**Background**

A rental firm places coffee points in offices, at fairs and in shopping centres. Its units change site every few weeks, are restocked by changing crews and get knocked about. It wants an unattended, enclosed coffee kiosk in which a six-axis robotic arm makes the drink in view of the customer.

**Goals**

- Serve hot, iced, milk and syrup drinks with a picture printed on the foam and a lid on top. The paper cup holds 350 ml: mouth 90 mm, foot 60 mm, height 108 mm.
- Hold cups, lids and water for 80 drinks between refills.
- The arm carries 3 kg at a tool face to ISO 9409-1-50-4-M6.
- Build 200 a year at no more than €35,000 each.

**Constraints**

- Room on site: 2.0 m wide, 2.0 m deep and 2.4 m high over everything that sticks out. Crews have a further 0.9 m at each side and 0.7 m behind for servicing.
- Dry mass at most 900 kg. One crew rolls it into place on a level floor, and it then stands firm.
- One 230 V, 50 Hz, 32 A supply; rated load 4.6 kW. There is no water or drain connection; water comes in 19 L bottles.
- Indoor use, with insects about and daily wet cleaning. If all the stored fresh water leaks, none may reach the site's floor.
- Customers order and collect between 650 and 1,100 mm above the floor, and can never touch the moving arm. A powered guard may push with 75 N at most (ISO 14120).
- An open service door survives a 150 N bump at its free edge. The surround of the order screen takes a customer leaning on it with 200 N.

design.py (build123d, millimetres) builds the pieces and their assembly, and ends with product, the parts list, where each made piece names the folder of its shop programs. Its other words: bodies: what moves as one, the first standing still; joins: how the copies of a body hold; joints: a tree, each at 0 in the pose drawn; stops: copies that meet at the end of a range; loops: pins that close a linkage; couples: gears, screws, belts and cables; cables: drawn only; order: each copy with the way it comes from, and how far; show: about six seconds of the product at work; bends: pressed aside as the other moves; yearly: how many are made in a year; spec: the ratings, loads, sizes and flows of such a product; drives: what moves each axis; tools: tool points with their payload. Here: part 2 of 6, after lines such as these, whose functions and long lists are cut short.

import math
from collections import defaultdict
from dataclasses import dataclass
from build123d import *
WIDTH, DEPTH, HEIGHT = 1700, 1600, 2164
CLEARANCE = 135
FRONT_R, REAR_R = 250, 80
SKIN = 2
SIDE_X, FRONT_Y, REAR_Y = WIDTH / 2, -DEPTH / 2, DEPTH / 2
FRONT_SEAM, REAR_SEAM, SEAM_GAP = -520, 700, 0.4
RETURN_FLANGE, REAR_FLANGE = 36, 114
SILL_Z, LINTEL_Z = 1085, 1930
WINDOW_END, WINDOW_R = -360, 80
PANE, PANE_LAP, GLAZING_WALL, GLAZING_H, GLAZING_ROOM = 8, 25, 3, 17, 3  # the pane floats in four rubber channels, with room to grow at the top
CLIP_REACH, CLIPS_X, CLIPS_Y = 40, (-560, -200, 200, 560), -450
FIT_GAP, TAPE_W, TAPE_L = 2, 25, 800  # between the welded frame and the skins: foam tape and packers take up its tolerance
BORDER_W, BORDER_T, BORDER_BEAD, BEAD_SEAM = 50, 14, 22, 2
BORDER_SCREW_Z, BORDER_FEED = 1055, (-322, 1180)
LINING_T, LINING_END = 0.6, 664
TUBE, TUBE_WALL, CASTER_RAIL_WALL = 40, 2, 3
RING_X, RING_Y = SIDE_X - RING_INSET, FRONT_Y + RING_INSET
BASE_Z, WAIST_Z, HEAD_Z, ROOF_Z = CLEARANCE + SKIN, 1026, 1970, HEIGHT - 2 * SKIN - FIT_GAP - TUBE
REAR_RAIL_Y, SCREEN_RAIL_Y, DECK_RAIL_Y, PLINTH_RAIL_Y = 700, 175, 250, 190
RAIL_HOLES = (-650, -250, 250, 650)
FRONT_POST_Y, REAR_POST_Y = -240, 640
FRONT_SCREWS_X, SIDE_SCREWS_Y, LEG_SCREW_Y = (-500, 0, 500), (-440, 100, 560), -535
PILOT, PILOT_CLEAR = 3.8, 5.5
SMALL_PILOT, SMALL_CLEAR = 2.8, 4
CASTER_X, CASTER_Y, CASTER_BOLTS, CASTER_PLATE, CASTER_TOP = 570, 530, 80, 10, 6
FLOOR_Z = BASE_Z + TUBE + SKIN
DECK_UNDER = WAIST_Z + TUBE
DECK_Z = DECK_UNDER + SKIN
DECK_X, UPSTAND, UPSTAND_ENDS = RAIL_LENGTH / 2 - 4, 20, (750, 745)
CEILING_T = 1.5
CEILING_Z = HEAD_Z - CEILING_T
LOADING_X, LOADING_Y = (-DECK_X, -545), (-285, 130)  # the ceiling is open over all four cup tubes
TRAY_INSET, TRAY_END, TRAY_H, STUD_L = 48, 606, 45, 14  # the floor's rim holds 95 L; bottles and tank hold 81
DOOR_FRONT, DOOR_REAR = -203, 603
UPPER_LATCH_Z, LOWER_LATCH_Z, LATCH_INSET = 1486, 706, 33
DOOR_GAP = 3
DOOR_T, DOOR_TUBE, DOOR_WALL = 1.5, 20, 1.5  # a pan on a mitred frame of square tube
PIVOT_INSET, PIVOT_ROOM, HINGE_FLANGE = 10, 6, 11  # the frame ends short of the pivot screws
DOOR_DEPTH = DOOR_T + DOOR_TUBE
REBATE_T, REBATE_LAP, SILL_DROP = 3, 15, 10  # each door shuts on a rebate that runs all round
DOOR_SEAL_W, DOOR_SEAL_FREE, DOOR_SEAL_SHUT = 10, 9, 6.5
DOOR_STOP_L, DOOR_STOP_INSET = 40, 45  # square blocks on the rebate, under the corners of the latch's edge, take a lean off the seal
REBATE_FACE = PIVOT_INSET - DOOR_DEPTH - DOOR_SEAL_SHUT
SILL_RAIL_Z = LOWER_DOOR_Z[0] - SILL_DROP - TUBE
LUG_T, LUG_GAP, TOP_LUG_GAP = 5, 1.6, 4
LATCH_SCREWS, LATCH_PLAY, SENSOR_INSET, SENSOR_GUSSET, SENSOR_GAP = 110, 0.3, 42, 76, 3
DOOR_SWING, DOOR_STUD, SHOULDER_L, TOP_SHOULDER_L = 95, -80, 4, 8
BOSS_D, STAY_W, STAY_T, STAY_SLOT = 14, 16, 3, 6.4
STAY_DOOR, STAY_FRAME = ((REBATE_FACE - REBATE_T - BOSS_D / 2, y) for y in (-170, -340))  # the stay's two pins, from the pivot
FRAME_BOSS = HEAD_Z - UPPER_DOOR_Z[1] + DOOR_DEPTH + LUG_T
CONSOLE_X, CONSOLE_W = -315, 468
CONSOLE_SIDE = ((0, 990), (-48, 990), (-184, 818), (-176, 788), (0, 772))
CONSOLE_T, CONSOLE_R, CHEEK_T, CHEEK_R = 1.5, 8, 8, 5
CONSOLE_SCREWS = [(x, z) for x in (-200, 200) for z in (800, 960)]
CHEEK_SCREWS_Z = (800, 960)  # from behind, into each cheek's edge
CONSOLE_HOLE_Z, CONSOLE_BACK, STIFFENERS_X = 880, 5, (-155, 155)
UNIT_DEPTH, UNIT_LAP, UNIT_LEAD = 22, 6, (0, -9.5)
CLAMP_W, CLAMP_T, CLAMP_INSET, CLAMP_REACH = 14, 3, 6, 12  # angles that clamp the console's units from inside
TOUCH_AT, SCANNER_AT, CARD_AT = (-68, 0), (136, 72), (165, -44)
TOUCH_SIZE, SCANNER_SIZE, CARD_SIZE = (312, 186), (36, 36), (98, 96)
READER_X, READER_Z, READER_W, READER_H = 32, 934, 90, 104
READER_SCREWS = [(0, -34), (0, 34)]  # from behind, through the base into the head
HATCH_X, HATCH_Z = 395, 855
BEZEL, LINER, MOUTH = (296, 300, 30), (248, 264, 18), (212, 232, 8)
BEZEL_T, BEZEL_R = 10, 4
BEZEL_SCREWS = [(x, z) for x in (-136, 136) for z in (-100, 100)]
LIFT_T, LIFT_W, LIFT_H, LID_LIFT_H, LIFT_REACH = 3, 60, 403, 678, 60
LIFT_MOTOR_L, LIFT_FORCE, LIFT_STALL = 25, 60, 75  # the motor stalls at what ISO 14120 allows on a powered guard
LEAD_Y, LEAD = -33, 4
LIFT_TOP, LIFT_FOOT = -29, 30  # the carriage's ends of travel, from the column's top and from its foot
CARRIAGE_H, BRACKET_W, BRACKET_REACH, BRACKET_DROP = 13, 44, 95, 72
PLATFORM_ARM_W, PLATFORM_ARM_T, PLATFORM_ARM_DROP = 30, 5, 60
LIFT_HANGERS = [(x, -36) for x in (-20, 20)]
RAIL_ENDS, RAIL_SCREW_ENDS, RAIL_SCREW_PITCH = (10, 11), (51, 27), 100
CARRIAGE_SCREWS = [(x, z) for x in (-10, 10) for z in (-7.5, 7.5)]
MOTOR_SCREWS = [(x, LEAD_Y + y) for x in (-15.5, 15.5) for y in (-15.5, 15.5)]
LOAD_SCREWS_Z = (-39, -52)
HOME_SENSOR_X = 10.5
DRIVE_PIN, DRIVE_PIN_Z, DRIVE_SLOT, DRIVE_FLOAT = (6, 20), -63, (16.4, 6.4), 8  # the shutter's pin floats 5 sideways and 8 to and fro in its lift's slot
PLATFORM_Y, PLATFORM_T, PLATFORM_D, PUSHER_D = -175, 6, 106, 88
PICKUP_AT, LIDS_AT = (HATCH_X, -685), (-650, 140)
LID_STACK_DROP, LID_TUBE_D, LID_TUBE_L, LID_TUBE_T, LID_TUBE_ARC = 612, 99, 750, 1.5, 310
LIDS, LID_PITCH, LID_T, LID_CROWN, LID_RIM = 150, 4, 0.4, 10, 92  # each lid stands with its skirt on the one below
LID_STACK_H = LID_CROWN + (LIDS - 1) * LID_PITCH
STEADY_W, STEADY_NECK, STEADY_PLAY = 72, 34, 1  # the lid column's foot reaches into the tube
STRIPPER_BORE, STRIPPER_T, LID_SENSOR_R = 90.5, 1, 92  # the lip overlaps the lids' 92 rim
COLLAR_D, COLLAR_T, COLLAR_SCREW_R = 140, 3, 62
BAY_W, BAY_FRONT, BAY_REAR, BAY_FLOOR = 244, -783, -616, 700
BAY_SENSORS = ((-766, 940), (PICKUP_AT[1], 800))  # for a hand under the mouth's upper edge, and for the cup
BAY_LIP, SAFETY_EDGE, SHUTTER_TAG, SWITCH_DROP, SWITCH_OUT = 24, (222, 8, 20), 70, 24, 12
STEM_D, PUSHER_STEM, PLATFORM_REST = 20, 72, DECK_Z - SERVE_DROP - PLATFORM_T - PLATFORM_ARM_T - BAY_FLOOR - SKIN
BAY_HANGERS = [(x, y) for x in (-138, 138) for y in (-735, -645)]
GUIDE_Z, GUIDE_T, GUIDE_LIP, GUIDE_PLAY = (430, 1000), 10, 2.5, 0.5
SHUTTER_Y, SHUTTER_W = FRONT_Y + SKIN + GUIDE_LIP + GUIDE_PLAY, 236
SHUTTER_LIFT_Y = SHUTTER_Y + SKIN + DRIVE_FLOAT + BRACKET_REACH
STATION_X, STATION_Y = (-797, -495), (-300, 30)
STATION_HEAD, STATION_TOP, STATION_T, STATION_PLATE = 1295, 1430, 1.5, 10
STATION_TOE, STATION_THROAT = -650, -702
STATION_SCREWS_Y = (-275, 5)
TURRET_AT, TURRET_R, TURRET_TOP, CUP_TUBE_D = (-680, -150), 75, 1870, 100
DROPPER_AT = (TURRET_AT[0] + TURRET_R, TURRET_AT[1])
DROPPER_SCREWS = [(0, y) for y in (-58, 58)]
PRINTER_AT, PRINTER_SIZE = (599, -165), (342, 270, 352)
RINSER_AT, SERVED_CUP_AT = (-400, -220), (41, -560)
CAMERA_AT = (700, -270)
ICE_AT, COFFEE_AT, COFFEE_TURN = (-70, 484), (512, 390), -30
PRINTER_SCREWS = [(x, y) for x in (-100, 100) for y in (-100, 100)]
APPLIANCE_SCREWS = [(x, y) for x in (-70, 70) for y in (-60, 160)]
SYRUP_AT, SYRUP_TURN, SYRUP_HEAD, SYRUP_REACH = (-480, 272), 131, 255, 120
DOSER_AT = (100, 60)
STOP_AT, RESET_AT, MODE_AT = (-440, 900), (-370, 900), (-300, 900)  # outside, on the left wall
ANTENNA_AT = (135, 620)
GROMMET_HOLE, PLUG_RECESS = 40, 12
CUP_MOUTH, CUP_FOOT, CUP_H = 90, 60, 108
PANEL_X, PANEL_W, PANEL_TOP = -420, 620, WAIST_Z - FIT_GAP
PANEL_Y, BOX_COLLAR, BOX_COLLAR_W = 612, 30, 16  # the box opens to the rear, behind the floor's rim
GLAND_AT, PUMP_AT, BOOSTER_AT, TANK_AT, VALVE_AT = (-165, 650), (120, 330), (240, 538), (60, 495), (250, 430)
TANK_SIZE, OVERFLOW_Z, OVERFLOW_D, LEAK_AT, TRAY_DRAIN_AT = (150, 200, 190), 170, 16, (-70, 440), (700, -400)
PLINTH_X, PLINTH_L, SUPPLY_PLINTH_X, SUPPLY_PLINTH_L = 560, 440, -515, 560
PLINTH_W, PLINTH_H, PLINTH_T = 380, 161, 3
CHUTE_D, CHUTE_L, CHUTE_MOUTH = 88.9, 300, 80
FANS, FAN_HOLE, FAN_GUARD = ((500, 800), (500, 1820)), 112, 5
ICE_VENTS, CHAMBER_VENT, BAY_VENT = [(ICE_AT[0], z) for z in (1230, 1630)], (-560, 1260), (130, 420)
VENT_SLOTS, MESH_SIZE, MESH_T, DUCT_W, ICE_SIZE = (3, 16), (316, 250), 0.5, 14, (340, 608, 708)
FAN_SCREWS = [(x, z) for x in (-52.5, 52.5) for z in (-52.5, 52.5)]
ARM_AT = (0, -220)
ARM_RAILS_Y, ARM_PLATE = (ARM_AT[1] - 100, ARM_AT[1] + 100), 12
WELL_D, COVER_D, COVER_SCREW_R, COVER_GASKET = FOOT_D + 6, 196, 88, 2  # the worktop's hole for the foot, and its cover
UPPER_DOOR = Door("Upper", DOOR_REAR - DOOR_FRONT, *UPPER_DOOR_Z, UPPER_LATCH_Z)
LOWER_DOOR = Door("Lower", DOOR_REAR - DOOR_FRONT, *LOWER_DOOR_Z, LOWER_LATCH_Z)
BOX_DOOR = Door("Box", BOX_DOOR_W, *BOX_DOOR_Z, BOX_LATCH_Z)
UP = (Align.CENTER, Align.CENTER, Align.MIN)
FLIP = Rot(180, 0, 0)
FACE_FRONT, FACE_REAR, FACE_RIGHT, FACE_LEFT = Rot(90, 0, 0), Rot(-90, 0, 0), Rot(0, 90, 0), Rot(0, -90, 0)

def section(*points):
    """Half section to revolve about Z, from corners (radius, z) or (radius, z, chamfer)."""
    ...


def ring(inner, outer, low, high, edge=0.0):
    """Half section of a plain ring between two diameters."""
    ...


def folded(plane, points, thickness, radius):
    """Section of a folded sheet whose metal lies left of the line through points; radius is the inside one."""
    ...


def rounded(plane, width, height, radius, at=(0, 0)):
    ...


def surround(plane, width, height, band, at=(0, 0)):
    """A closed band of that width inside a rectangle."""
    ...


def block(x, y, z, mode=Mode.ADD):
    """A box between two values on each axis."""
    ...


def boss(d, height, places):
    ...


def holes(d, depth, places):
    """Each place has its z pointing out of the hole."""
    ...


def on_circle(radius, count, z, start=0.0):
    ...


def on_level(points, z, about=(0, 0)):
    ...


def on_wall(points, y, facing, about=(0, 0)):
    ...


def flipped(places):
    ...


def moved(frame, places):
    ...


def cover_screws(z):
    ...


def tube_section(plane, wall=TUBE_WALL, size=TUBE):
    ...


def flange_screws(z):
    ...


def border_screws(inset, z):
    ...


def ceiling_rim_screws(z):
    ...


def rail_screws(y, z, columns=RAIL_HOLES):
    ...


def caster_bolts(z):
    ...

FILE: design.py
def make_pivot_lug():
    reach = REAR_POST_Y - TUBE / 2 - DOOR_REAR + PIVOT_INSET
    with BuildPart() as lug:
        with BuildSketch() as sketch:
            Polygon((REBATE_FACE + 1, reach), (-8, -10), (7, -10), (7, 14), (3, reach), align=None)
            fillet(sketch.vertices().group_by(Axis.Y)[0], 4)
        extrude(amount=LUG_T / 2, both=True)
        holes(5, LUG_T, [Pos(0, 0, LUG_T / 2)])
    return lug.part


def make_door_lug(reach):
    """Its root, which is welded, lies that far along -x from its tapped hole."""
    with BuildPart() as lug:
        with BuildSketch() as sketch:
            Polygon((-reach, -12), (7, -8), (7, 8), (-reach, 12), align=None)
            fillet(sketch.vertices().group_by(Axis.X)[-1], 4)
        extrude(amount=LUG_T / 2, both=True)
        holes(5, LUG_T, [Pos(0, 0, LUG_T / 2)])
    return lug.part


BOX_LUG, STAY_LUG = -REBATE_FACE, 2 - STAY_DOOR[0]


def make_frame_boss():
    with BuildPart() as stud:
        boss(BOSS_D, FRAME_BOSS, [Pos()])
        holes(4.2, FRAME_BOSS, [Pos(0, 0, FRAME_BOSS)])
        holes(5, 8, [Pos(0, 0, FRAME_BOSS)])
    return stud.part


def guard_corner(door, inset):
    """The corner of a side door's frame that is at the latch's edge and next to the worktop, set in both ways."""
    toward = math.copysign(1, DECK_Z - door.middle)
    return door.front + DOOR_T + inset, door.middle + toward * (door.half - DOOR_T - inset)


def make_rebate(door, y, z):
    """A flat frame between these limits, from the pivot and from the floor. The seal lies on it, the latch's tongue closes behind it, and a gusset carries a side door's guard switch."""
    width, height = (size - 2 * REBATE_LAP for size in door.frame_size)
    with BuildPart() as rebate:
        block((-REBATE_T / 2, REBATE_T / 2), y, z)
        with BuildSketch(Plane.YZ) as opening:
            with Locations((door.frame_y, door.middle)):
                Rectangle(width, height)
            if door != BOX_DOOR:
                chamfer(opening.vertices().sort_by_distance(guard_corner(door, REBATE_LAP))[0], SENSOR_GUSSET)
            fillet(opening.vertices(), 4)
        extrude(amount=REBATE_T, both=True, mode=Mode.SUBTRACT)
        if door != BOX_DOOR:
            holes(12.4, REBATE_T, [Pos(REBATE_T / 2, *guard_corner(door, SENSOR_INSET)) * FACE_RIGHT])
    return rebate.part


PIVOT_Y = DOOR_REAR - PIVOT_INSET
BETWEEN_POSTS = (FRONT_POST_Y + TUBE / 2 - PIVOT_Y, REAR_POST_Y - TUBE / 2 - PIVOT_Y)
UPPER_REBATE, LOWER_REBATE = (UPPER_DOOR, BETWEEN_POSTS, (DECK_UNDER, HEAD_Z)), (LOWER_DOOR, BETWEEN_POSTS, (SILL_RAIL_Z + TUBE, WAIST_Z))
BOX_REBATE = (BOX_DOOR, (BOX_DOOR.front - BOX_COLLAR, PIVOT_INSET + BOX_COLLAR), (FLOOR_Z, PANEL_TOP))


def door_stops(door):
    """In the door's frame, just outside the seal."""
    return [Pos(REBATE_FACE + DOOR_SEAL_SHUT / 2, door.front + DOOR_T, end * (door.half - DOOR_STOP_INSET)) for end in (1, -1)]


def make_door_stop():
    with BuildPart() as pad:
        Box(DOOR_SEAL_SHUT, DOOR_SEAL_SHUT, DOOR_STOP_L)
    return pad.part


def make_tape():
    with BuildPart() as tape:
        Box(TAPE_L, TAPE_W, FIT_GAP, align=UP)
    return tape.part


def make_side_tape():
    """Strips butted to a closed loop round each of a side's two doors."""
    levels = [z + TUBE / 2 for z in (SILL_RAIL_Z, WAIST_Z, HEAD_Z)]
    with BuildPart() as tape:
        for low, high in zip(levels, levels[1:]):
            extrude(surround(Plane.YZ, REAR_POST_Y - FRONT_POST_Y + TAPE_W, high - low + TAPE_W, TAPE_W, ((FRONT_POST_Y + REAR_POST_Y) / 2, (low + high) / 2)), FIT_GAP / 2, both=True)
    return tape.part


def make_packer():
    with BuildPart() as packer:
        extrude(rounded(Plane.XY, 60, 14, 2, (15, 0)), FIT_GAP)
        holes(6, FIT_GAP, [Pos(0, 0, FIT_GAP)])
    return packer.part


def make_caster():
    """Levelling caster, let down on its foot; z = 0 is the floor."""
    top = BASE_Z - CASTER_PLATE
    with BuildPart() as caster:
        extrude(rounded(Plane.XY.offset(top - CASTER_TOP), 100, 100, 10), CASTER_TOP)
        revolve(section((0, 0), (22, 0), (29, 4), (34, 14), (41, 50), (48, 98), (46, 105), (36, 110), (36, top - CASTER_TOP), (0, top - CASTER_TOP)), Axis.Z)
        with Locations(Pos(0, 14, 39) * FACE_RIGHT):
            Cylinder(37.5, 30)
        holes(9, CASTER_TOP, caster_bolts(top))
    return caster.part


# Floor, worktop, ceiling and roof


def deck_outline(inset, behind_posts):
    """The plan of the cabinet, set in from the outside; behind the front posts it may narrow to pass between them."""
    x, front, rear, step = SIDE_X - inset, FRONT_Y + inset, REAR_Y - inset, FRONT_POST_Y - TUBE / 2 - 6
    side = [(x, front), (x, step), (DECK_X, step), (DECK_X, rear)] if behind_posts else [(x, front), (x, rear)]
    with BuildSketch() as sketch:
        Polygon(*side, *[(-a, b) for a, b in side[::-1]], align=None)
        fillet(sketch.vertices().group_by(Axis.Y)[0], FRONT_R - inset)
        fillet(sketch.vertices().group_by(Axis.Y)[-1], 50 if behind_posts else REAR_R - inset)
    return sketch.sketch


def vents(plane, at, columns, rows):
    with BuildSketch(plane) as sketch:
        with Locations(at):
            with GridLocations(100, 14, columns, rows):
                SlotOverall(84, 7)
    return sketch.sketch


def panel_foot_screws(z):
    return on_level([(x, y) for x in (-200, 200) for y in (25, 135)], z, (PANEL_X, PANEL_Y))


def pump_studs(z, *spots):
    return [place for at in spots for place in on_level([(0, -42), (0, 42)], z, at)]


PLINTHS, SUPPLY_PLINTHS = ([Pos(x, PLINTH_RAIL_Y, 0) * Rot(0, 0, turn) * Pos(0, -PLINTH_W / 2 - 0.5, 0) for turn in (180, 0)] for x in (PLINTH_X, SUPPLY_PLINTH_X))
POSTS = [(x, y) for x in (RING_X, -RING_X) for y in (FRONT_POST_Y, REAR_POST_Y)]
SEAM_POSTS = [(x, FRONT_SEAM) for x in (RING_X, -RING_X)]


def plinth_studs(z, *frames):
    return [frame * place for frame in frames for place in on_level([(x, -PLINTH_W / 2 - 19) for x in (-170, 170)], z)]


def floor_studs(z):
    return pump_studs(z, PUMP_AT, BOOSTER_AT, VALVE_AT) + plinth_studs(z, *PLINTHS, *SUPPLY_PLINTHS)


def make_floor_pan():
    """It closes the cabinet from below, and is welded round the posts. Inside its rim each hole is shut: the drain by its cap, the others by the ring welds of the studs."""
    with BuildPart() as pan:
        extrude(deck_outline(SKIN + 1, False), SKIN)
        with Locations(*[(x + math.copysign(1, x), y, 0) for x, y in POSTS + SEAM_POSTS]):
            Box(TUBE + 4, TUBE + 2, SKIN, align=UP, mode=Mode.SUBTRACT)
        holes(PILOT, SKIN, panel_foot_screws(SKIN))
        holes(5.2, SKIN, floor_studs(SKIN))
        holes(22.5, SKIN, on_level([GLAND_AT, TRAY_DRAIN_AT], SKIN))
    return pan.part


def make_tray_rim():
    with BuildPart() as rim:
        extrude(front_wrap(0, TRAY_END, TRAY_INSET, SKIN), TRAY_H)
    return rim.part


def make_tray_end():
    with BuildPart() as end:
        Box(WIDTH - 2 * TRAY_INSET, SKIN, TRAY_H)
    return end.part


def make_tray_drain():
    with BuildPart() as drain:
        revolve(section((0, -24), (7, -24), (7, 1.5), (16, 1.5, 0.8), (16, 0), (11, 0), (11, -30, 1), (0, -30)), Axis.Z)
    return drain.part


def make_weld_stud():
    with BuildPart() as stud:
        revolve(section((0, -1.5), (12.5, -1.5), (12.5, 0), (2.5, 0), (2.5, STUD_L, 0.5), (0, STUD_L)), Axis.Z)
    return stud.part


def worktop_screws(z):
    return rail_screws(ARM_RAILS_Y[0], z) + rail_screws(DECK_RAIL_Y, z, (-650, 650))


PICKUP_FRAME, LIDS_FRAME = Pos(*PICKUP_AT, 0), Pos(*LIDS_AT, 0) * Rot(0, 0, -90)


def lift_hangers(z, *frames):
    return [frame * place for frame in frames for place in on_level(LIFT_HANGERS, z, (0, -PLATFORM_Y))]


def hanger_screws(z):
    """Screws from which the lifts, the bay and the syrup pumps hang."""
    return lift_hangers(z, PICKUP_FRAME, LIDS_FRAME) + on_level(BAY_HANGERS, z, (HATCH_X, 0)) + on_level([(0, -80), (0, 80)], z, DOSER_AT)


COFFEE_FRAME = Pos(*COFFEE_AT, 0) * Rot(0, 0, COFFEE_TURN)


def appliance_screws(z):
    return on_level(APPLIANCE_SCREWS, z, ICE_AT) + moved(COFFEE_FRAME, on_level(APPLIANCE_SCREWS, z)) + on_level(PRINTER_SCREWS, z, PRINTER_AT)


def station_foot_screws(z):
    return on_level([(x, y) for x in (STATION_X[0] + 18, STATION_TOE - 22) for y in (-220, -50)], z)


SYRUP_FRAME = Pos(*SYRUP_AT, 0) * Rot(0, 0, SYRUP_TURN) * Pos(SYRUP_REACH, 0, 0)
SYRUP_FOOT_SCREWS = [(24, -25), (24, 25)]
SERVICE_HOLES = {"station": (-745, -180), "ice": (-30, 580), "coffee": (590, 560), "milk": (540, 175), "printer": (740, -180), "riser": (135, 760), "syrup": (-610, 420)}


def collar_screws(z, *frames):
    return [frame * place for frame in frames for place in on_circle(COLLAR_SCREW_R, 2, z)]


def clip_frames(z):
    """Against the inside of the window's channel, with +y pointing into the chamber."""
    inset = SKIN + PANE + 2 * GLAZING_WALL
    return on_level([(x, FRONT_Y + inset) for x in CLIPS_X], z) + [Pos(side * (SIDE_X - inset), CLIPS_Y, z) * Rot(0, 0, 90 * side) for side in (1, -1)]


def clip_screws(z):
    return [frame * Pos(0, CLIP_REACH, 0) for frame in clip_frames(z)]


LID_SENSOR_FRAME = LIDS_FRAME * Pos(0, -LID_SENSOR_R, 0) * Rot(0, 0, 180)
BRACKET_SCREWS = [(-9, 18), (9, 18)]


def make_worktop():
    """Its sides and back are folded up; the two corners between them are filled with silicone."""
    bend, rear, step = 2 * SKIN, REAR_Y - 2 * SKIN, FRONT_POST_Y - TUBE / 2 - 6
    with BuildPart() as top:
        extrude(deck_outline(SKIN + 0.5, True), SKIN)
        for side in (1, -1):
            block((side * (DECK_X - bend), side * SIDE_X), (step, REAR_Y), (0, SKIN), Mode.SUBTRACT)
        block((-SIDE_X, SIDE_X), (rear - bend, REAR_Y), (0, SKIN), Mode.SUBTRACT)
        for side in (1, -1):
            line = [(side * (DECK_X - bend - 1), 0), (side * DECK_X, 0), (side * DECK_X, UPSTAND)]
            extrude(folded(Plane.XZ.offset(-step - bend), line[::side], SKIN, SKIN), UPSTAND_ENDS[1] - step - bend, dir=(0, 1, 0))
        extrude(folded(Plane.YZ, [(rear - bend - 1, 0), (rear, 0), (rear, UPSTAND)], SKIN, SKIN), UPSTAND_ENDS[0], both=True)
        for d, at in ((WELL_D, ARM_AT), (PLATFORM_D + 4, PICKUP_AT), (LID_TUBE_D + 1, LIDS_AT), (22.5, RINSER_AT), (CHUTE_MOUTH, COFFEE_AT)):
            holes(d, SKIN, on_level([at], SKIN))
        holes(GROMMET_HOLE, SKIN, on_level(SERVICE_HOLES.values(), SKIN))
        holes(PILOT_CLEAR, SKIN, worktop_screws(SKIN) + hanger_screws(SKIN) + appliance_screws(SKIN) + station_foot_screws(SKIN))
        holes(PILOT, SKIN, moved(SYRUP_FRAME, on_level(SYRUP_FOOT_SCREWS, SKIN)) + clip_screws(SKIN))
        holes(SMALL_PILOT, SKIN, collar_screws(SKIN, PICKUP_FRAME, LIDS_FRAME) + moved(Pos(*ARM_AT, 0), cover_screws(SKIN)) + moved(LID_SENSOR_FRAME, on_level(BRACKET_SCREWS, SKIN)))
    return top.part


def camera_screws(z):
    return on_level([(-50, 0), (50, 0)], z, CAMERA_AT)


def ceiling_screws(z):
    """The two middle screws of the screen's rail go in with its hanger."""
    return rail_screws(-CASTER_Y, z) + rail_screws(SCREEN_RAIL_Y, z, RAIL_HOLES[::3]) + rail_screws(REAR_RAIL_Y, z) + ceiling_rim_screws(z)


def make_ceiling():
    """Open over the whole turret and behind it, so that stacks of 25 cups can be lifted into each tube where it stands."""
    with BuildPart() as ceiling:
        extrude(deck_outline(SKIN + 0.5, True), CEILING_T)
        holes(PILOT_CLEAR, CEILING_T, ceiling_screws(CEILING_T) + rail_screws(SCREEN_RAIL_Y, CEILING_T, RAIL_HOLES[1:3]))
        holes(SMALL_PILOT, CEILING_T, camera_screws(CEILING_T))
        holes(PILOT, CEILING_T, clip_screws(CEILING_T))
        holes(GROMMET_HOLE, CEILING_T, on_level([CAMERA_AT, SERVICE_HOLES["riser"]], CEILING_T))
        with BuildSketch() as opening:
            Polygon(*[(LOADING_X[i], LOADING_Y[k]) for i, k in ((0, 0), (1, 0), (1, 1), (0, 1))], align=None)
            fillet(opening.vertices().group_by(Axis.X)[-1], 50)
        extrude(amount=CEILING_T, mode=Mode.SUBTRACT)
    return ceiling.part


def make_roof():
    with BuildPart() as roof:
        extrude(deck_outline(2 * SKIN + 0.2, False), SKIN)
        holes(PILOT_CLEAR, SKIN, flange_screws(SKIN) + rail_screws(REAR_RAIL_Y, SKIN) + rail_screws(0, SKIN, (-250, 250)))
        holes(12.4, SKIN, on_level([ANTENNA_AT], SKIN))
    return roof.part


def make_antenna():
    with BuildPart() as antenna:
        revolve(section((0, -14), (6, -14), (6, 0), (40, 0), (40, 6), (32, 15), (0, 15)), Axis.Z)
    return antenna.part


# Skins, window and doors

WALL_LOW, WALL_HIGH = CLEARANCE + 2 * SKIN, HEIGHT - 2 * SKIN


def front_wrap(z, end, inset, thickness):
    """Plan of a sheet that wraps both front corners."""
    x, y = SIDE_X - inset, FRONT_Y + inset
    return folded(Plane.XY.offset(z), [(-x, end), (-x, y), (x, y), (x, end)], thickness, FRONT_R - inset - thickness)


def return_flange(plane, face, reach, top):
    """Section of a flange that folds in by reach at the top or the bottom of a wall."""
    edge, into = (HEIGHT, WALL_HIGH - 1) if top else (CLEARANCE, WALL_LOW + 1)
    line = [(face, into), (face, edge), (face + reach, edge)]
    return folded(plane, line if (reach < 0) == top else line[::-1], SKIN, SKIN)


FRONT_FLANGE_X, REAR_FLANGE_X = SIDE_X - FRONT_R - 20, SIDE_X - REAR_R - 20


def reader_screws(y):
    return on_wall(READER_SCREWS, y, FACE_REAR, (READER_X, READER_Z))


def make_front_skin():
    inside = FRONT_Y + SKIN
    with BuildPart() as skin:
        extrude(front_wrap(WALL_LOW, FRONT_SEAM - SEAM_GAP, 0, SKIN), SILL_Z - WALL_LOW)
        extrude(return_flange(Plane.YZ, FRONT_Y, RETURN_FLANGE, False), FRONT_FLANGE_X, both=True)
        extrude(rounded(Plane.XZ.offset(-inside), *MOUTH, (HATCH_X, HATCH_Z)), SKIN, mode=Mode.SUBTRACT)
        holes(PILOT_CLEAR, SKIN, flange_screws(CLEARANCE + SKIN)[:3] + border_screws(0, BORDER_SCREW_Z) + on_wall(CONSOLE_SCREWS, inside, FACE_REAR, (CONSOLE_X, 0)) + reader_screws(inside))
        holes(4.5, SKIN, console_edge_screws(inside))
        holes(SMALL_CLEAR, SKIN, on_wall(BEZEL_SCREWS, inside, FACE_REAR, (HATCH_X, HATCH_Z)))
        holes(GROMMET_HOLE, SKIN, on_wall([(CONSOLE_X, CONSOLE_HOLE_Z), (READER_X, READER_Z)], inside, FACE_REAR))
    return skin.part


def make_fascia():
    with BuildPart() as fascia:
        extrude(front_wrap(LINTEL_Z, FRONT_SEAM - SEAM_GAP, 0, SKIN), WALL_HIGH - LINTEL_Z)
        extrude(return_flange(Plane.YZ, FRONT_Y, RETURN_FLANGE, True), FRONT_FLANGE_X, both=True)
        holes(PILOT_CLEAR, SKIN, flange_screws(HEIGHT)[:3])
    return fascia.part


def window_outline(plane, grow=0):
    """The window seen from the side, running out past the front."""
    return rounded(plane, 2 * (800 + grow), LINTEL_Z - SILL_Z + 2 * grow, WINDOW_R + grow, (WINDOW_END - 800, (SILL_Z + LINTEL_Z) / 2))


BUTTONS = [Pos(-SIDE_X, *at) * FACE_LEFT for at in (STOP_AT, RESET_AT, MODE_AT)]


def door_opening(plane, door, at):
    return rounded(plane, door.width + 2 * DOOR_GAP, 2 * (door.half + DOOR_GAP), 2, (at, door.middle))


def make_side_skin(side):
    """side: 1 on the right, -1 on the left."""
    plane = Plane.YZ.offset(side * (SIDE_X - SKIN / 2))
    with BuildPart() as skin:
        block((side * (SIDE_X - SKIN), side * SIDE_X), (FRONT_SEAM, REAR_SEAM), (WALL_LOW, WALL_HIGH))
        for top in (False, True):
            extrude(return_flange(Plane.XZ.offset(-FRONT_SEAM), side * SIDE_X, -side * RETURN_FLANGE, top), REAR_SEAM - FRONT_SEAM, dir=(0, 1, 0))
        extrude(window_outline(plane), SKIN, both=True, mode=Mode.SUBTRACT)
        for door in (LOWER_DOOR, UPPER_DOOR):
            extrude(door_opening(plane, door, (DOOR_FRONT + DOOR_REAR) / 2), SKIN, both=True, mode=Mode.SUBTRACT)
        holes(PILOT_CLEAR, SKIN, [Pos(side * RING_X, y, z) for y in SIDE_SCREWS_Y for z in (CLEARANCE + SKIN, HEIGHT)])
        holes(8, SKIN, [Pos(side * SIDE_X, *BORDER_FEED) * Rot(0, 90 * side, 0)])
        if side < 0:
            holes(22.5, SKIN, BUTTONS)
    return skin.part


def fan_screws(y):
    return [place for at in FANS for place in on_wall(FAN_SCREWS, y, FACE_REAR, at)]


VENTS = [*ICE_VENTS, CHAMBER_VENT, BAY_VENT]


def make_rear_skin():
    end, outside = REAR_SEAM + SEAM_GAP, Plane.XZ.offset(-REAR_Y)
    with BuildPart() as skin:
        extrude(folded(Plane.XY.offset(WALL_LOW), [(SIDE_X, end), (SIDE_X, REAR_Y), (-SIDE_X, REAR_Y), (-SIDE_X, end)], SKIN, REAR_R - SKIN), WALL_HIGH - WALL_LOW)
        for top in (False, True):
            extrude(return_flange(Plane.YZ, REAR_Y, -REAR_FLANGE, top), REAR_FLANGE_X, both=True)
        holes(FAN_HOLE, SKIN, on_wall(FANS, REAR_Y, FACE_REAR))
        for at in VENTS:
            extrude(vents(outside, at, *VENT_SLOTS), SKIN, mode=Mode.SUBTRACT)
        extrude(door_opening(outside, BOX_DOOR, PANEL_X), SKIN, mode=Mode.SUBTRACT)
        holes(PILOT_CLEAR, SKIN, rail_screws(REAR_RAIL_Y, HEIGHT) + rail_screws(REAR_RAIL_Y, CLEARANCE + SKIN))
        holes(4.5, SKIN, fan_screws(REAR_Y))
    return skin.part


def make_rear_lining():
    """The chamber's dark back wall, open at the fan and at the vents."""
    x, y = SIDE_X - SKIN, REAR_Y - SKIN
    with BuildPart() as lining:
        extrude(folded(Plane.XY.offset(DECK_Z + 2), [(x, LINING_END), (x, y), (-x, y), (-x, LINING_END)], LINING_T, REAR_R - SKIN - LINING_T), CEILING_Z - DECK_Z - 4)
        for size, at in [((124, 124), FANS[1])] + [([side + 4 for side in MESH_SIZE], at) for at in (*ICE_VENTS, CHAMBER_VENT)]:
            extrude(rounded(Plane.XZ.offset(-y), *size, 6, at), LINING_T, mode=Mode.SUBTRACT)
    return lining.part


def make_insect_screen():
    with BuildPart() as screen:
        extrude(rounded(Plane.XZ, *MESH_SIZE, DUCT_W / 2), MESH_T)
    return screen.part


def make_foam_collar(width, height, band, gap):
    with BuildPart() as collar:
        extrude(surround(Plane.XZ, width, height, band), gap + 0.4)
    return collar.part


ICE_DUCT = (*MESH_SIZE, DUCT_W, REAR_Y - SKIN - MESH_T - ICE_AT[1] - ICE_SIZE[1] / 2)
BOX_DOOR_COLLAR = (BOX_DOOR.width + 2 * BOX_COLLAR, 2 * (BOX_DOOR.half + BOX_COLLAR), BOX_COLLAR_W, PIVOT_INSET - SKIN - REBATE_FACE)


def make_window():
    low, high = DECK_Z + GLAZING_WALL, CEILING_Z - GLAZING_WALL - GLAZING_ROOM
    with BuildPart() as pane:
        extrude(front_wrap(low, WINDOW_END + PANE_LAP, SKIN + GLAZING_WALL, PANE), high - low)
    return pane.part


CHANNEL_END = WINDOW_END + PANE_LAP + GLAZING_ROOM + GLAZING_WALL


def make_glazing_channel():
    with BuildPart() as channel:
        extrude(front_wrap(0, CHANNEL_END, SKIN, PANE + 2 * GLAZING_WALL), GLAZING_H)
        extrude(front_wrap(GLAZING_WALL, CHANNEL_END, SKIN + GLAZING_WALL, PANE), GLAZING_H, mode=Mode.SUBTRACT)
    return channel.part

def make_end_channel():
    """On an upright edge of the pane, between the two long channels; it seals against the side skin."""
    half, z = PANE / 2, (DECK_Z + GLAZING_H, CEILING_Z - GLAZING_H)
    with BuildPart() as channel:
        block((-half - GLAZING_WALL, half + GLAZING_WALL), (-GLAZING_H, 0), z)
        block((-half, half), (-GLAZING_H, -GLAZING_WALL), z, Mode.SUBTRACT)
    return channel.part


def make_glazing_clip():
    with BuildPart() as clip:
        extrude(folded(Plane.YZ, [(0, GLAZING_H - 1), (0, 0), (CLIP_REACH + 10, 0)], SKIN, SKIN), 20, both=True)
        holes(PILOT_CLEAR, SKIN, [Pos(0, CLIP_REACH, SKIN)])
    return clip.part


def make_light_border():
    """A silicone strip that runs round the window, its lit bead between two seams; the channel in its back covers the skin's screws, and a moulded outlet leads each cord through the skin."""
    with BuildPart() as border:
        extrude(front_wrap(SILL_Z - 2 * BORDER_W, 0, -BORDER_T, BORDER_T), LINTEL_Z - SILL_Z + 4 * BORDER_W)
        extrude(window_outline(Plane.YZ, BORDER_W), WIDTH, both=True, mode=Mode.INTERSECT)
        extrude(window_outline(Plane.YZ), WIDTH, both=True, mode=Mode.SUBTRACT)
        face = border.faces().filter_by(Plane.XZ).group_by(Axis.Y)[0][0]
        outside = [face]
        for face in outside:
            outside += [f for f in border.faces() if f not in outside and any(e in face.edges() and f.normal_at(e @ 0.5).dot(face.normal_at(e @ 0.5)) > 0.99 for e in f.edges())]
        edges = [e for f in outside for e in f.edges()]
        fillet([e for e in edges if edges.count(e) == 1], 10)
        with BuildPart(mode=Mode.SUBTRACT):
            with BuildSketch(Plane.YZ) as seams:
                for grow in ((BORDER_W + BORDER_BEAD) / 2 + BEAD_SEAM, (BORDER_W - BORDER_BEAD) / 2):
                    add(window_outline(Plane.XY, grow))
                    add(window_outline(Plane.XY, grow - BEAD_SEAM), mode=Mode.SUBTRACT)
            extrude(front_wrap(SILL_Z - 2 * BORDER_W, 0, -BORDER_T - 1, BEAD_SEAM + 1), LINTEL_Z - SILL_Z + 4 * BORDER_W)
            extrude(seams.sketch, WIDTH, both=True, mode=Mode.INTERSECT)
        extrude(front_wrap(BORDER_SCREW_Z - 8, FRONT_SEAM, -5, 6), 16, mode=Mode.SUBTRACT)
        boss(7.6, 6, [Pos(side * (SIDE_X + 1), *BORDER_FEED) * Rot(0, -90 * side, 0) for side in (1, -1)])
    return border.part


def door_pivots(door):
    return [Pos(0, 0, door.half), Pos(0, 0, -door.half) * FLIP]


def latch_screws(z):
    return flipped(on_level([(-LATCH_SCREWS / 2, 0), (LATCH_SCREWS / 2, 0)], z))


def latch_frame(door):
    """On the door's outer face; z points out and x down."""
    return Pos(PIVOT_INSET, door.front + LATCH_INSET, door.latch_z - door.middle) * FACE_RIGHT


def make_door(door):
    """A shallow pan; the flange at the pivots is short, to swing clear of the seal."""
    face, back, rear, bend = PIVOT_INSET, PIVOT_INSET - DOOR_DEPTH, PIVOT_INSET, 2 * DOOR_T
    with BuildPart() as pan:
        extrude(folded(Plane.XY, [(back, door.front), (face, door.front), (face, rear), (face - HINGE_FLANGE, rear)], DOOR_T, DOOR_T), door.half - bend, both=True)
        extrude(folded(Plane.XZ.offset(-door.front - bend), [(back, -door.half), (face, -door.half), (face, door.half), (back, door.half)], DOOR_T, DOOR_T), door.width - 2 * bend, dir=(0, 1, 0))
        holes(6.3, DOOR_T, door_pivots(door))
        holes(22.4, DOOR_T, [latch_frame(door)])
        holes(4.5, DOOR_T, moved(latch_frame(door), latch_screws(-DOOR_T)))
    return pan.part


def make_door_tube(length):
    """A side of a door's frame, mitred at both ends; its long face looks along +x."""
    half, side = length / 2, DOOR_TUBE / 2
    with BuildPart() as tube:
        extrude(tube_section(Plane.XY, DOOR_WALL, DOOR_TUBE), half, both=True)
        with BuildSketch(Plane.XZ):
            Polygon((side + 1, -half - 1), (side + 1, half + 1), (-side - 1, half - DOOR_TUBE - 1), (-side - 1, DOOR_TUBE + 1 - half), align=None)
        extrude(amount=DOOR_TUBE, both=True, mode=Mode.INTERSECT)
    return tube.part


def make_door_seal(door):
    """Drawn free, about its middle: the door's frame squeezes it. Its hollow is left out"""
    inset = REBATE_LAP - DOOR_SEAL_W - 1
    with BuildPart() as seal:
        extrude(surround(Plane.YZ, *[size - 2 * inset for size in door.frame_size], DOOR_SEAL_W), DOOR_SEAL_FREE)
    return seal.part


DOOR_EARTH = Pos(PIVOT_INSET - DOOR_T, DOOR_STUD, 0) * FACE_LEFT


def make_door_lining():
    face, latch = Plane.YZ.offset(PIVOT_INSET - DOOR_T), latch_frame(UPPER_DOOR).position
    with BuildPart() as lining:
        extrude(rounded(face, *[size - 2 * (DOOR_TUBE + LUG_T + 1) for size in UPPER_DOOR.frame_size], 3, (UPPER_DOOR.frame_y, 0)), -LINING_T)
        extrude(rounded(face, 30, 130, 6, (latch.Y, latch.Z)), -LINING_T, mode=Mode.SUBTRACT)
        holes(20, LINING_T, [DOOR_EARTH * Pos(0, 0, LINING_T)])
    return lining.part


STAY_SHUT, STAY_OPEN = (Vector(STAY_FRAME) - Vector(STAY_DOOR).rotate(Axis.Z, angle) for angle in (0, DOOR_SWING))


def make_door_stay():
    """It turns on the door's pin; the frame's pin runs in the slot, whose end stops the door."""
    near, far = STAY_SHUT.length - 3, STAY_OPEN.length - (STAY_SLOT - 6) / 2
    with BuildPart() as stay:
        with BuildSketch():
            SlotCenterPoint(((far + 4) / 2, 0), (0, 0), STAY_W)
            SlotCenterPoint(((near + far) / 2, 0), (far, 0), STAY_SLOT, mode=Mode.SUBTRACT)
            Circle(STAY_SLOT / 2, mode=Mode.SUBTRACT)
        extrude(amount=STAY_T / 2, both=True)
    return stay.part


TONGUE_Z = REBATE_FACE - REBATE_T - LATCH_PLAY - PIVOT_INSET


def make_latch():
    with BuildPart() as latch:
        extrude(rounded(Plane.XY, 146, 28, 12), 7)
        chamfer(latch.edges().group_by(Axis.Z)[-1], 1.5)
        boss(22, -TONGUE_Z - 0.2, [Pos(0, 0, TONGUE_Z + 0.2)])
        holes(12.1, 40, [Pos(0, 0, 7)])
        holes(4, 6.5, latch_screws(0))
    return latch.part


def make_latch_handle():
    with BuildPart() as handle:
        extrude(rounded(Plane.XY.offset(7.1), 128, 18, 8), 9)
        fillet(handle.edges().group_by(Axis.Z)[-1], 3)
        boss(12, 7.1 - TONGUE_Z, [Pos(0, 0, TONGUE_Z)])
        block((-4, 4), (-4, 4), (TONGUE_Z - 2.9, TONGUE_Z))
        holes(6, 12, [Pos(0, 0, TONGUE_Z - 2.9) * FLIP])
    return handle.part


def make_latch_tongue():
    with BuildPart() as tongue:
        with BuildSketch():
            with Locations((0, -8)):
                RectangleRounded(20, 40, 6)
            Rectangle(8.2, 8.2, mode=Mode.SUBTRACT)
        extrude(amount=-3)
    return tongue.part


# Console, contactless reader and hatch; y = 0 is the front skin's face

SLOPE_TOP, SLOPE_FOOT = (Vector(0, *p) for p in CONSOLE_SIDE[1:3])
CONSOLE_FACE = Plane((SLOPE_TOP + SLOPE_FOOT) / 2 + (SLOPE_TOP - SLOPE_FOOT).normalized() * 2, (1, 0, 0), Vector(1, 0, 0).cross(SLOPE_TOP - SLOPE_FOOT))
CONSOLE_UNITS = ((TOUCH_AT, TOUCH_SIZE), (SCANNER_AT, SCANNER_SIZE), (CARD_AT, CARD_SIZE))


def make_console_hood():
    lower_edge = (-0.3, CONSOLE_SIDE[-1][1])  # the slanted sheet's square edge clears the skin
    with BuildPart() as hood:
        extrude(folded(Plane.YZ, (*CONSOLE_SIDE[:-1], lower_edge), CONSOLE_T, CONSOLE_R), CONSOLE_W / 2, both=True)
        for at, (w, h) in CONSOLE_UNITS:
            extrude(rounded(CONSOLE_FACE, w - 2 * UNIT_LAP + 1, h - 2 * UNIT_LAP + 1, 2, at), -CONSOLE_T, mode=Mode.SUBTRACT)
    return hood.part


def cheek_screws(x, y):
    return on_wall([(x, z) for z in CHEEK_SCREWS_Z], y, FACE_REAR)


def console_edge_screws(y):
    return [place for side in (1, -1) for place in cheek_screws(CONSOLE_X + side * (CONSOLE_W + CHEEK_T) / 2, y)]


def make_console_cheek(side):
    """side: 1 on the right, -1 on the left."""
    with BuildPart() as cheek:
        with BuildSketch(Plane.YZ) as sketch:
            Polygon(*CONSOLE_SIDE, align=None)
            fillet([v for v in sketch.vertices() if v.X < -1], CONSOLE_R + CONSOLE_T)
        extrude(amount=CHEEK_T, dir=(side, 0, 0))
        fillet([edge for edge in cheek.edges().group_by(Axis.X)[-(side > 0)] if edge.center().Y < -1], CHEEK_R)
        holes(4, 11, cheek_screws(side * CHEEK_T / 2, 0))
        holes(3.3, 13, cheek_screws(side * CHEEK_T / 2, 0))
    return cheek.part


def make_console_back():
    low, high = CONSOLE_SIDE[-1][1] + CONSOLE_T + 0.5, CONSOLE_SIDE[0][1] - CONSOLE_T
    with BuildPart() as back:
        block((-CONSOLE_W / 2, CONSOLE_W / 2), (-CONSOLE_BACK, 0), (low, high))
        extrude(rounded(Plane.XZ, 340, 160, 20, (0, (low + high) / 2)), CONSOLE_BACK, mode=Mode.SUBTRACT)
        holes(5, CONSOLE_BACK, on_wall(CONSOLE_SCREWS, 0, FACE_REAR))
    return back.part


def unit_clamps(size):
    """The tapped holes in a unit's back, looking into the console, with +x toward the nearest edge: two at the sides of a small unit, or two each at the top and the bottom."""
    x, y = (side / 2 - UNIT_LAP - CLAMP_INSET for side in size)
    spots = [(x, 0)] if x < CLAMP_W else [(y, side * 0.7 * x) for side in (1, -1)]
    return [Rot(0, 0, turn + 90 * (len(spots) > 1)) * Pos(*spot, -UNIT_DEPTH) * FLIP for turn in (0, 180) for spot in spots]


def make_console_unit(size):
    """A glass-fronted unit; the gasket under its rim takes up the clamps' tolerance."""
    with BuildPart() as unit:
        extrude(rounded(Plane.XY, *size, 3), 2)
        extrude(rounded(Plane.XY, size[0] - 2 * UNIT_LAP, size[1] - 2 * UNIT_LAP, 2), -UNIT_DEPTH)
        holes(4, 7, unit_clamps(size))
    return unit.part


def make_unit_clamp():
    """Screwed to a unit's back, it stands on the inside of the hood."""
    with BuildPart() as clamp:
        extrude(folded(Plane.XZ, [(0.5 - CLAMP_INSET, 0), (CLAMP_REACH, 0), (CLAMP_REACH, CONSOLE_T - UNIT_DEPTH)], CLAMP_T, CLAMP_T), CLAMP_W / 2, both=True)
        holes(4.5, CLAMP_T, [Pos(0, 0, CLAMP_T)])
    return clamp.part


def make_reader_base():
    with BuildPart() as base:
        extrude(rounded(Plane.XZ, READER_W, READER_H + 4, 5), 22)
        holes(5.5, 22, on_wall(READER_SCREWS, 0, FACE_REAR))
    return base.part


def make_reader_head():
    with BuildPart() as head:
        extrude(rounded(Plane.XZ.offset(22), READER_W, READER_H, 5), 23)
        fillet(head.edges().group_by(Axis.Y)[0], 3)
        holes(5, 10, on_wall(READER_SCREWS, -22, FACE_REAR))
    return head.part


def make_hatch_bezel():
    with BuildPart() as bezel:
        extrude(rounded(Plane.XZ, *BEZEL), BEZEL_T)
        fillet(bezel.edges().group_by(Axis.Y)[0], BEZEL_R)
        extrude(rounded(Plane.XZ, *LINER), BEZEL_T, mode=Mode.SUBTRACT)
        holes(SMALL_PILOT, 8.5, on_wall(BEZEL_SCREWS, 0, FACE_REAR))
    return bezel.part


def make_hatch_liner():
    with BuildPart() as liner:
        extrude(rounded(Plane.XZ, LINER[0] - 0.6, LINER[1] - 0.6, LINER[2]), 5)
        extrude(rounded(Plane.XZ, *MOUTH), 5, mode=Mode.SUBTRACT)
    return liner.part


GROOVE = (GUIDE_LIP, GUIDE_LIP + SKIN + 2 * GUIDE_PLAY)
GUIDE_SECTION = [(-23, 0), (10, 0), (10, GUIDE_T), (-23, GUIDE_T), (-23, GROOVE[1]), (-16.5, GROOVE[1]), (-16.5, GROOVE[0]), (-23, GROOVE[0])]
GUIDE_SCREWS = [Pos(0, GUIDE_T, HATCH_Z + z - sum(GUIDE_Z) / 2) * FACE_REAR for x, z in BEZEL_SCREWS if x > 0]


def make_shutter_guide(side):
    """Screwed to the front skin; its groove alone places the shutter."""
    with BuildPart() as guide:
        with BuildSketch():
            Polygon(*[(side * x, y) for x, y in GUIDE_SECTION], align=None)
        extrude(amount=(GUIDE_Z[1] - GUIDE_Z[0]) / 2, both=True)
        holes(SMALL_CLEAR, GUIDE_T, GUIDE_SCREWS)
    return guide.part


def load_screws(y):
    return on_wall([(0, z) for z in LOAD_SCREWS_Z], y, FACE_FRONT)


SHUTTER_TOP = HATCH_Z + MOUTH[1] / 2 + 1 - BAY_FLOOR - LIFT_TOP


SHUTTER_BACK = -BRACKET_REACH - DRIVE_FLOAT


def make_shutter():
    """Its origin is the middle of its lift's carriage."""
    with BuildPart() as shutter:
        with BuildSketch(Plane.XZ.offset(-SHUTTER_BACK)) as sketch:
            half = [(20, DRIVE_PIN_Z - 12), (SHUTTER_W / 2, -20), (SHUTTER_W / 2, SHUTTER_TOP)]
            Polygon(*half, *[(-x, z) for x, z in half[::-1]], align=None)
            fillet(sketch.vertices(), 5)
        extrude(amount=SKIN)
    return shutter.part


def make_drive_pin():
    with BuildPart() as pin:
        boss(*DRIVE_PIN, [Pos()])
    return pin.part


def make_safety_edge():
    """A hollow rubber strip that leads the shutter; its foot is bonded behind the sheet, and when shut it lies above the mouth."""
    width, depth, height = SAFETY_EDGE
    with BuildPart() as edge:
        with BuildSketch(Plane.YZ) as sketch:
            Polygon((0, -12), (4, -12), (depth - 3, 0), (depth - 3, height), (-3, height), (-3, 0), (0, 0), align=None)
            fillet(sketch.vertices().group_by(Axis.Y)[-1], 3.5)
            with Locations((depth / 2 - 3, height / 2)):
                SlotOverall(height - 4, depth - 3, rotation=90, mode=Mode.SUBTRACT)
        extrude(amount=width / 2, both=True)
    return edge.part


def bracket_eye(height, y=0):
    return Pos(0, y, height) * FACE_FRONT


def make_sensor_bracket(height, screwed):
    """An angle for an M12 sensor, which looks along -y."""
    with BuildPart() as bracket:
        extrude(folded(Plane.YZ, [(0, height + 13), (0, 0), (28, 0)], SKIN, SKIN), 17, both=True)
        holes(12.4, SKIN, [bracket_eye(height)])
        if screwed:
            holes(SMALL_CLEAR, SKIN, on_level(BRACKET_SCREWS, SKIN))
    return bracket.part


def bay_sensors(x):
    return [Pos(x, y, z) * FACE_RIGHT for y, z in BAY_SENSORS]


def make_pickup_bay():
    half, bend, t, front = BAY_W / 2, 2 * SKIN, SKIN, BAY_FRONT + SKIN
    ring_face = RING_Y + TUBE / 2 + 2
    with BuildPart() as bay:
        extrude(folded(Plane.XY.offset(BAY_FLOOR + t), [(half, front), (half, BAY_REAR), (-half, BAY_REAR), (-half, front)], t, t), DECK_UNDER - bend - BAY_FLOOR - t)
        block((-half, half), (BAY_FRONT, ring_face), (WAIST_Z - 2, DECK_UNDER), Mode.SUBTRACT)
        holes(2 * t + 1, BAY_W, [Pos(half, front, BAY_FLOOR + t) * FACE_RIGHT])
        for side in (1, -1):
            line = [(side * (half - t), DECK_UNDER - bend - 1), (side * (half - t), DECK_UNDER), (side * (half + 28), DECK_UNDER)]
            extrude(folded(Plane.XZ.offset(-ring_face), line[::-side], t, t), BAY_REAR - 12 - ring_face, dir=(0, 1, 0))
        block((-PLATFORM_ARM_W / 2 - 3, PLATFORM_ARM_W / 2 + 3), (BAY_REAR - t, BAY_REAR), (BAY_FLOOR + BAY_LIP, DECK_UNDER), Mode.SUBTRACT)
        holes(PILOT, t, on_level(BAY_HANGERS, DECK_UNDER))
        holes(12.4, t, bay_sensors(half))
    return bay.part


def make_bay_floor():
    """With its lip and the walls, seam-welded all round, it is a tray of 0.9 L, which is wiped out through the hatch; the lift's two bolts are bedded in silicone."""
    with BuildPart() as floor:
        extrude(folded(Plane.YZ, [(BAY_FRONT, BAY_LIP + 12), (BAY_FRONT, 0), (BAY_REAR + SKIN, 0)], SKIN, SKIN), BAY_W / 2 + 4, both=True)
        holes(PILOT_CLEAR, SKIN, on_level(LIFT_HANGERS, SKIN, (0, SHUTTER_LIFT_Y)))
    return floor.part


# The screw lift. It hangs from z = 0, y = 0 is the column's face, and what moves is drawn about the carriage's middle

WEB_UNDER = -24


def home_sensors(y, height):
    """At the top and at the bottom of the travel."""
    return on_wall([(HOME_SENSOR_X, z) for z in (LIFT_TOP, LIFT_FOOT - height)], y, FACE_FRONT)


def rail_fixings(y, height):
    first, last = RAIL_SCREW_ENDS
    return on_wall([(0, -z) for z in (*range(first, height - RAIL_SCREW_PITCH, RAIL_SCREW_PITCH), height - last)], y, FACE_FRONT)


def make_lift_column(height):
    """The lid lift's long column has a foot that ends in a disc in the tube's bore, so that each steadies the other; the bracket dips through its window."""
    t, half = LIFT_T, LIFT_W / 2
    with BuildPart() as column:
        extrude(folded(Plane.YZ, [(-LIFT_REACH, -height), (t, -height), (t, 0), (-LIFT_REACH, 0)], t, t), half, both=True)
        if height == LID_LIFT_H:
            with BuildSketch(Plane.XY.offset(-height)):
                side = [(half, -LIFT_REACH), (STEADY_W / 2, 20 - BRACKET_REACH), (STEADY_W / 2, -20 - BRACKET_REACH), (STEADY_NECK / 2, -28 - BRACKET_REACH), (STEADY_NECK / 2, PLATFORM_Y)]
                Polygon(*side[::-1], *[(-x, y) for x, y in side], align=None)
                with Locations((0, PLATFORM_Y)):
                    Circle((LID_TUBE_D - STEADY_PLAY) / 2 - LID_TUBE_T)
                with Locations((0, -BRACKET_REACH - 2)):
                    RectangleRounded(BRACKET_W + 8, 20, 3, mode=Mode.SUBTRACT)
            extrude(amount=t)
        holes(PILOT_CLEAR, t, on_level(LIFT_HANGERS, 0))
        holes(3, t, rail_fixings(0, height))
        holes(5, t, home_sensors(0, height))
        holes(3.4, t, on_level(MOTOR_SCREWS, t - height))
        holes(22.5, t, [Pos(0, LEAD_Y, t - height)])
        holes(8.4, t, [Pos(0, LEAD_Y, 0)])
    return column.part


def make_guide_rail(height):
    """MGN12"""
    ends = (RAIL_ENDS[1] - height, -RAIL_ENDS[0])
    with BuildPart() as rail:
        block((-6, 6), (-8, 0), ends)
        for side in (-1, 1):
            block((side * 5, side * 6), (-6.5, -4.5), ends, Mode.SUBTRACT)
        holes(3.5, 8, rail_fixings(-8, height))
        holes(6, 4.5, rail_fixings(-8, height))
    return rail.part


def make_carriage():
    with BuildPart() as carriage:
        block((-13.5, 13.5), (-CARRIAGE_H, -3), (-17.3, 17.3))
        block((-6.03, 6.03), (-8.2, -3), (-17.3, 17.3), Mode.SUBTRACT)
        for side in (-1, 1):
            block((side * 5.03, side * 6.03), (-6.47, -4.53), (-17.3, 17.3))
        holes(3, 4, on_wall(CARRIAGE_SCREWS, -CARRIAGE_H, FACE_FRONT))
    return carriage.part


def nut_screws(z):
    return on_level([(-8, LEAD_Y), (8, LEAD_Y)], z)


def make_lift_bracket():
    t, back = LIFT_T, -CARRIAGE_H
    with BuildPart() as bracket:
        extrude(folded(Plane.YZ, [(t - BRACKET_REACH, -BRACKET_DROP), (t - BRACKET_REACH, WEB_UNDER), (back, WEB_UNDER), (back, -t - LIFT_TOP)], t, t), BRACKET_W / 2, both=True)
        holes(3.4, t, on_wall(CARRIAGE_SCREWS, back - t, FACE_FRONT) + nut_screws(WEB_UNDER + t))
        holes(10.4, t, [Pos(0, LEAD_Y, WEB_UNDER + t)])
        holes(3, t, load_screws(-BRACKET_REACH))
        with BuildSketch(Plane.XZ.offset(BRACKET_REACH)):
            with Locations((0, DRIVE_PIN_Z + (DRIVE_SLOT[1] - DRIVE_PIN[0]) / 2)):
                SlotOverall(*DRIVE_SLOT)
        extrude(amount=-t, mode=Mode.SUBTRACT)
    return bracket.part


def make_lift_motor():
    """NEMA 17"""
    with BuildPart() as motor:
        with BuildSketch() as sketch:
            Rectangle(42.3, 42.3)
            chamfer(sketch.vertices(), 4)
        extrude(amount=-LIFT_MOTOR_L)
        boss(22, 2, [Pos()])
        holes(8.1, LIFT_MOTOR_L - 2, [Pos(0, 0, 2)])
        holes(3, 4.5, on_level(MOTOR_SCREWS, 0, (0, -LEAD_Y)))
    return motor.part


def make_lead_screw(height):
    with BuildPart() as spindle:
        boss(8, height + LIFT_MOTOR_L - 5, [Pos(0, 0, 4.1 - LIFT_MOTOR_L)])
    return spindle.part


def make_lead_nut():
    with BuildPart() as nut:
        revolve(section((4.05, -3.5), (11, -3.5), (11, 0), (5.1, 0), (5.1, 10, 0.5), (4.05, 10)), Axis.Z)
        holes(3, 3.5, moved(Pos(0, -LEAD_Y, 0), nut_screws(0)))
    return nut.part


ARM_TOP = SKIN - PLATFORM_T - LIFT_TOP


def make_platform_arm():
    y = -BRACKET_REACH
    with BuildPart() as arm:
        extrude(folded(Plane.YZ, [(y, -PLATFORM_ARM_DROP), (y, ARM_TOP), (PLATFORM_Y - 25, ARM_TOP)], PLATFORM_ARM_T, PLATFORM_ARM_T), PLATFORM_ARM_W / 2, both=True)
        holes(3.4, PLATFORM_ARM_T, load_screws(y - PLATFORM_ARM_T))
    return arm.part


def make_platform(diameter):
    with BuildPart() as disc:
        boss(diameter, PLATFORM_T, [Pos()])
    return disc.part


def make_stem(length):
    with BuildPart() as stem:
        boss(STEM_D, length, [Pos()])
    return stem.part


def make_collar(bore):
    with BuildPart() as collar:
        revolve(ring(bore, COLLAR_D, 0, COLLAR_T), Axis.Z)
        holes(SMALL_CLEAR, COLLAR_T, collar_screws(COLLAR_T, Pos()))
    return collar.part


def mouth_screws(z):
    return on_circle(COLLAR_SCREW_R, 4, z, 45)


def make_mouth_ring(bore, thickness, screw):
    """The three rings on the lid tube's rim: its flange, the silicone lip that holds the second lid back, and the lip's clamp. Two holes let a driver down to the collar."""
    with BuildPart() as mouth:
        revolve(ring(bore, COLLAR_D, 0, thickness), Axis.Z)
        holes(screw, thickness, mouth_screws(thickness))
        holes(8, thickness, collar_screws(thickness, Pos()))
    return mouth.part


LID_FLANGE, STRIPPER, STRIPPER_CLAMP = (LID_TUBE_D + 0.3, COLLAR_T, 3), (STRIPPER_BORE, STRIPPER_T, 3.4), (LID_TUBE_D + 3, 1.5, 3.4)


def make_lid_tube():
    """Open along +y, where the lift's arm reaches in."""
    with BuildPart() as tube:
        revolve(Rot(0, 0, 270 - LID_TUBE_ARC / 2) * ring(LID_TUBE_D - 2 * LID_TUBE_T, LID_TUBE_D, -LID_TUBE_L, 0), Axis.Z, LID_TUBE_ARC)
    return tube.part


def lid_outside(rise):
    """From the foot of the lowest lid's skirt to the crown of the lid that stands `rise` higher; z = 0 lies on a cup's rim."""
    foot, skirt = LID_T - LID_PITCH, CUP_MOUTH / 2 + LID_T
    top = [(LID_RIM / 2, foot + LID_T), (skirt, foot + LID_T), (skirt, LID_T), (41, LID_T), (39, LID_CROWN), (0, LID_CROWN)]
    return [(CUP_MOUTH / 2 - LID_T, foot), (LID_RIM / 2, foot), *[(r, z + rise) for r, z in top]]


def make_lid_stack():
    with BuildPart() as stack:
        revolve(section((0, 0), (CUP_MOUTH / 2 - LID_T, 0), *lid_outside(LID_STACK_H - LID_CROWN)), Axis.Z)
    return stack.part


# Cup station; z = 0 is the worktop

HEAD_UNDER, SHELL_TOP, PLATE_TOP = STATION_HEAD - DECK_Z, STATION_TOP - STATION_PLATE - DECK_Z, STATION_TOP - DECK_Z
STATION_MID, STATION_INSIDE = sum(STATION_Y) / 2, STATION_Y[1] - STATION_Y[0] - 2 * STATION_T
STATION_FACE = [(STATION_TOE, 0), (STATION_THROAT, HEAD_UNDER), (STATION_X[1], HEAD_UNDER), (STATION_X[1], SHELL_TOP)]


def station_top_screws(z):
    return on_level([(x, y) for x in (STATION_X[0] + 16, STATION_X[1] - 16) for y in STATION_SCREWS_Y], z)


def make_station_cheek():
    with BuildPart() as cheek:
        with BuildSketch(Plane.XZ):
            Polygon((STATION_X[0], 0), *STATION_FACE, (STATION_X[0], SHELL_TOP), align=None)
        extrude(amount=STATION_T / 2, both=True)
    return cheek.part


def make_station_face():
    with BuildPart() as face:
        line = [(STATION_TOE - 34, 0), *STATION_FACE, (STATION_X[1] - 26, SHELL_TOP)]
        extrude(folded(Plane.XZ.offset(-STATION_MID), line, STATION_T, STATION_T), STATION_INSIDE / 2, both=True)
        holes(CUP_MOUTH + 10, STATION_T, on_level([DROPPER_AT], HEAD_UNDER + STATION_T))
        holes(4.5, STATION_T, on_level(DROPPER_SCREWS, HEAD_UNDER + STATION_T, DROPPER_AT))
        holes(PILOT, STATION_T, station_foot_screws(STATION_T)[2:])
        holes(SMALL_PILOT, STATION_T, station_top_screws(SHELL_TOP)[2:])
    return face.part


def make_station_back():
    x = STATION_X[0]
    with BuildPart() as back:
        extrude(folded(Plane.XZ.offset(-STATION_MID), [(x + 26, SHELL_TOP), (x, SHELL_TOP), (x, 0), (x + 30, 0)], STATION_T, STATION_T), STATION_INSIDE / 2, both=True)
        holes(PILOT, STATION_T, station_foot_screws(STATION_T)[:2])
        holes(SMALL_PILOT, STATION_T, station_top_screws(SHELL_TOP)[:2])
    return back.part


def turret_motor_screws(z):
    return on_level([(0, -15.5), (0, 15.5)], z, TURRET_AT)
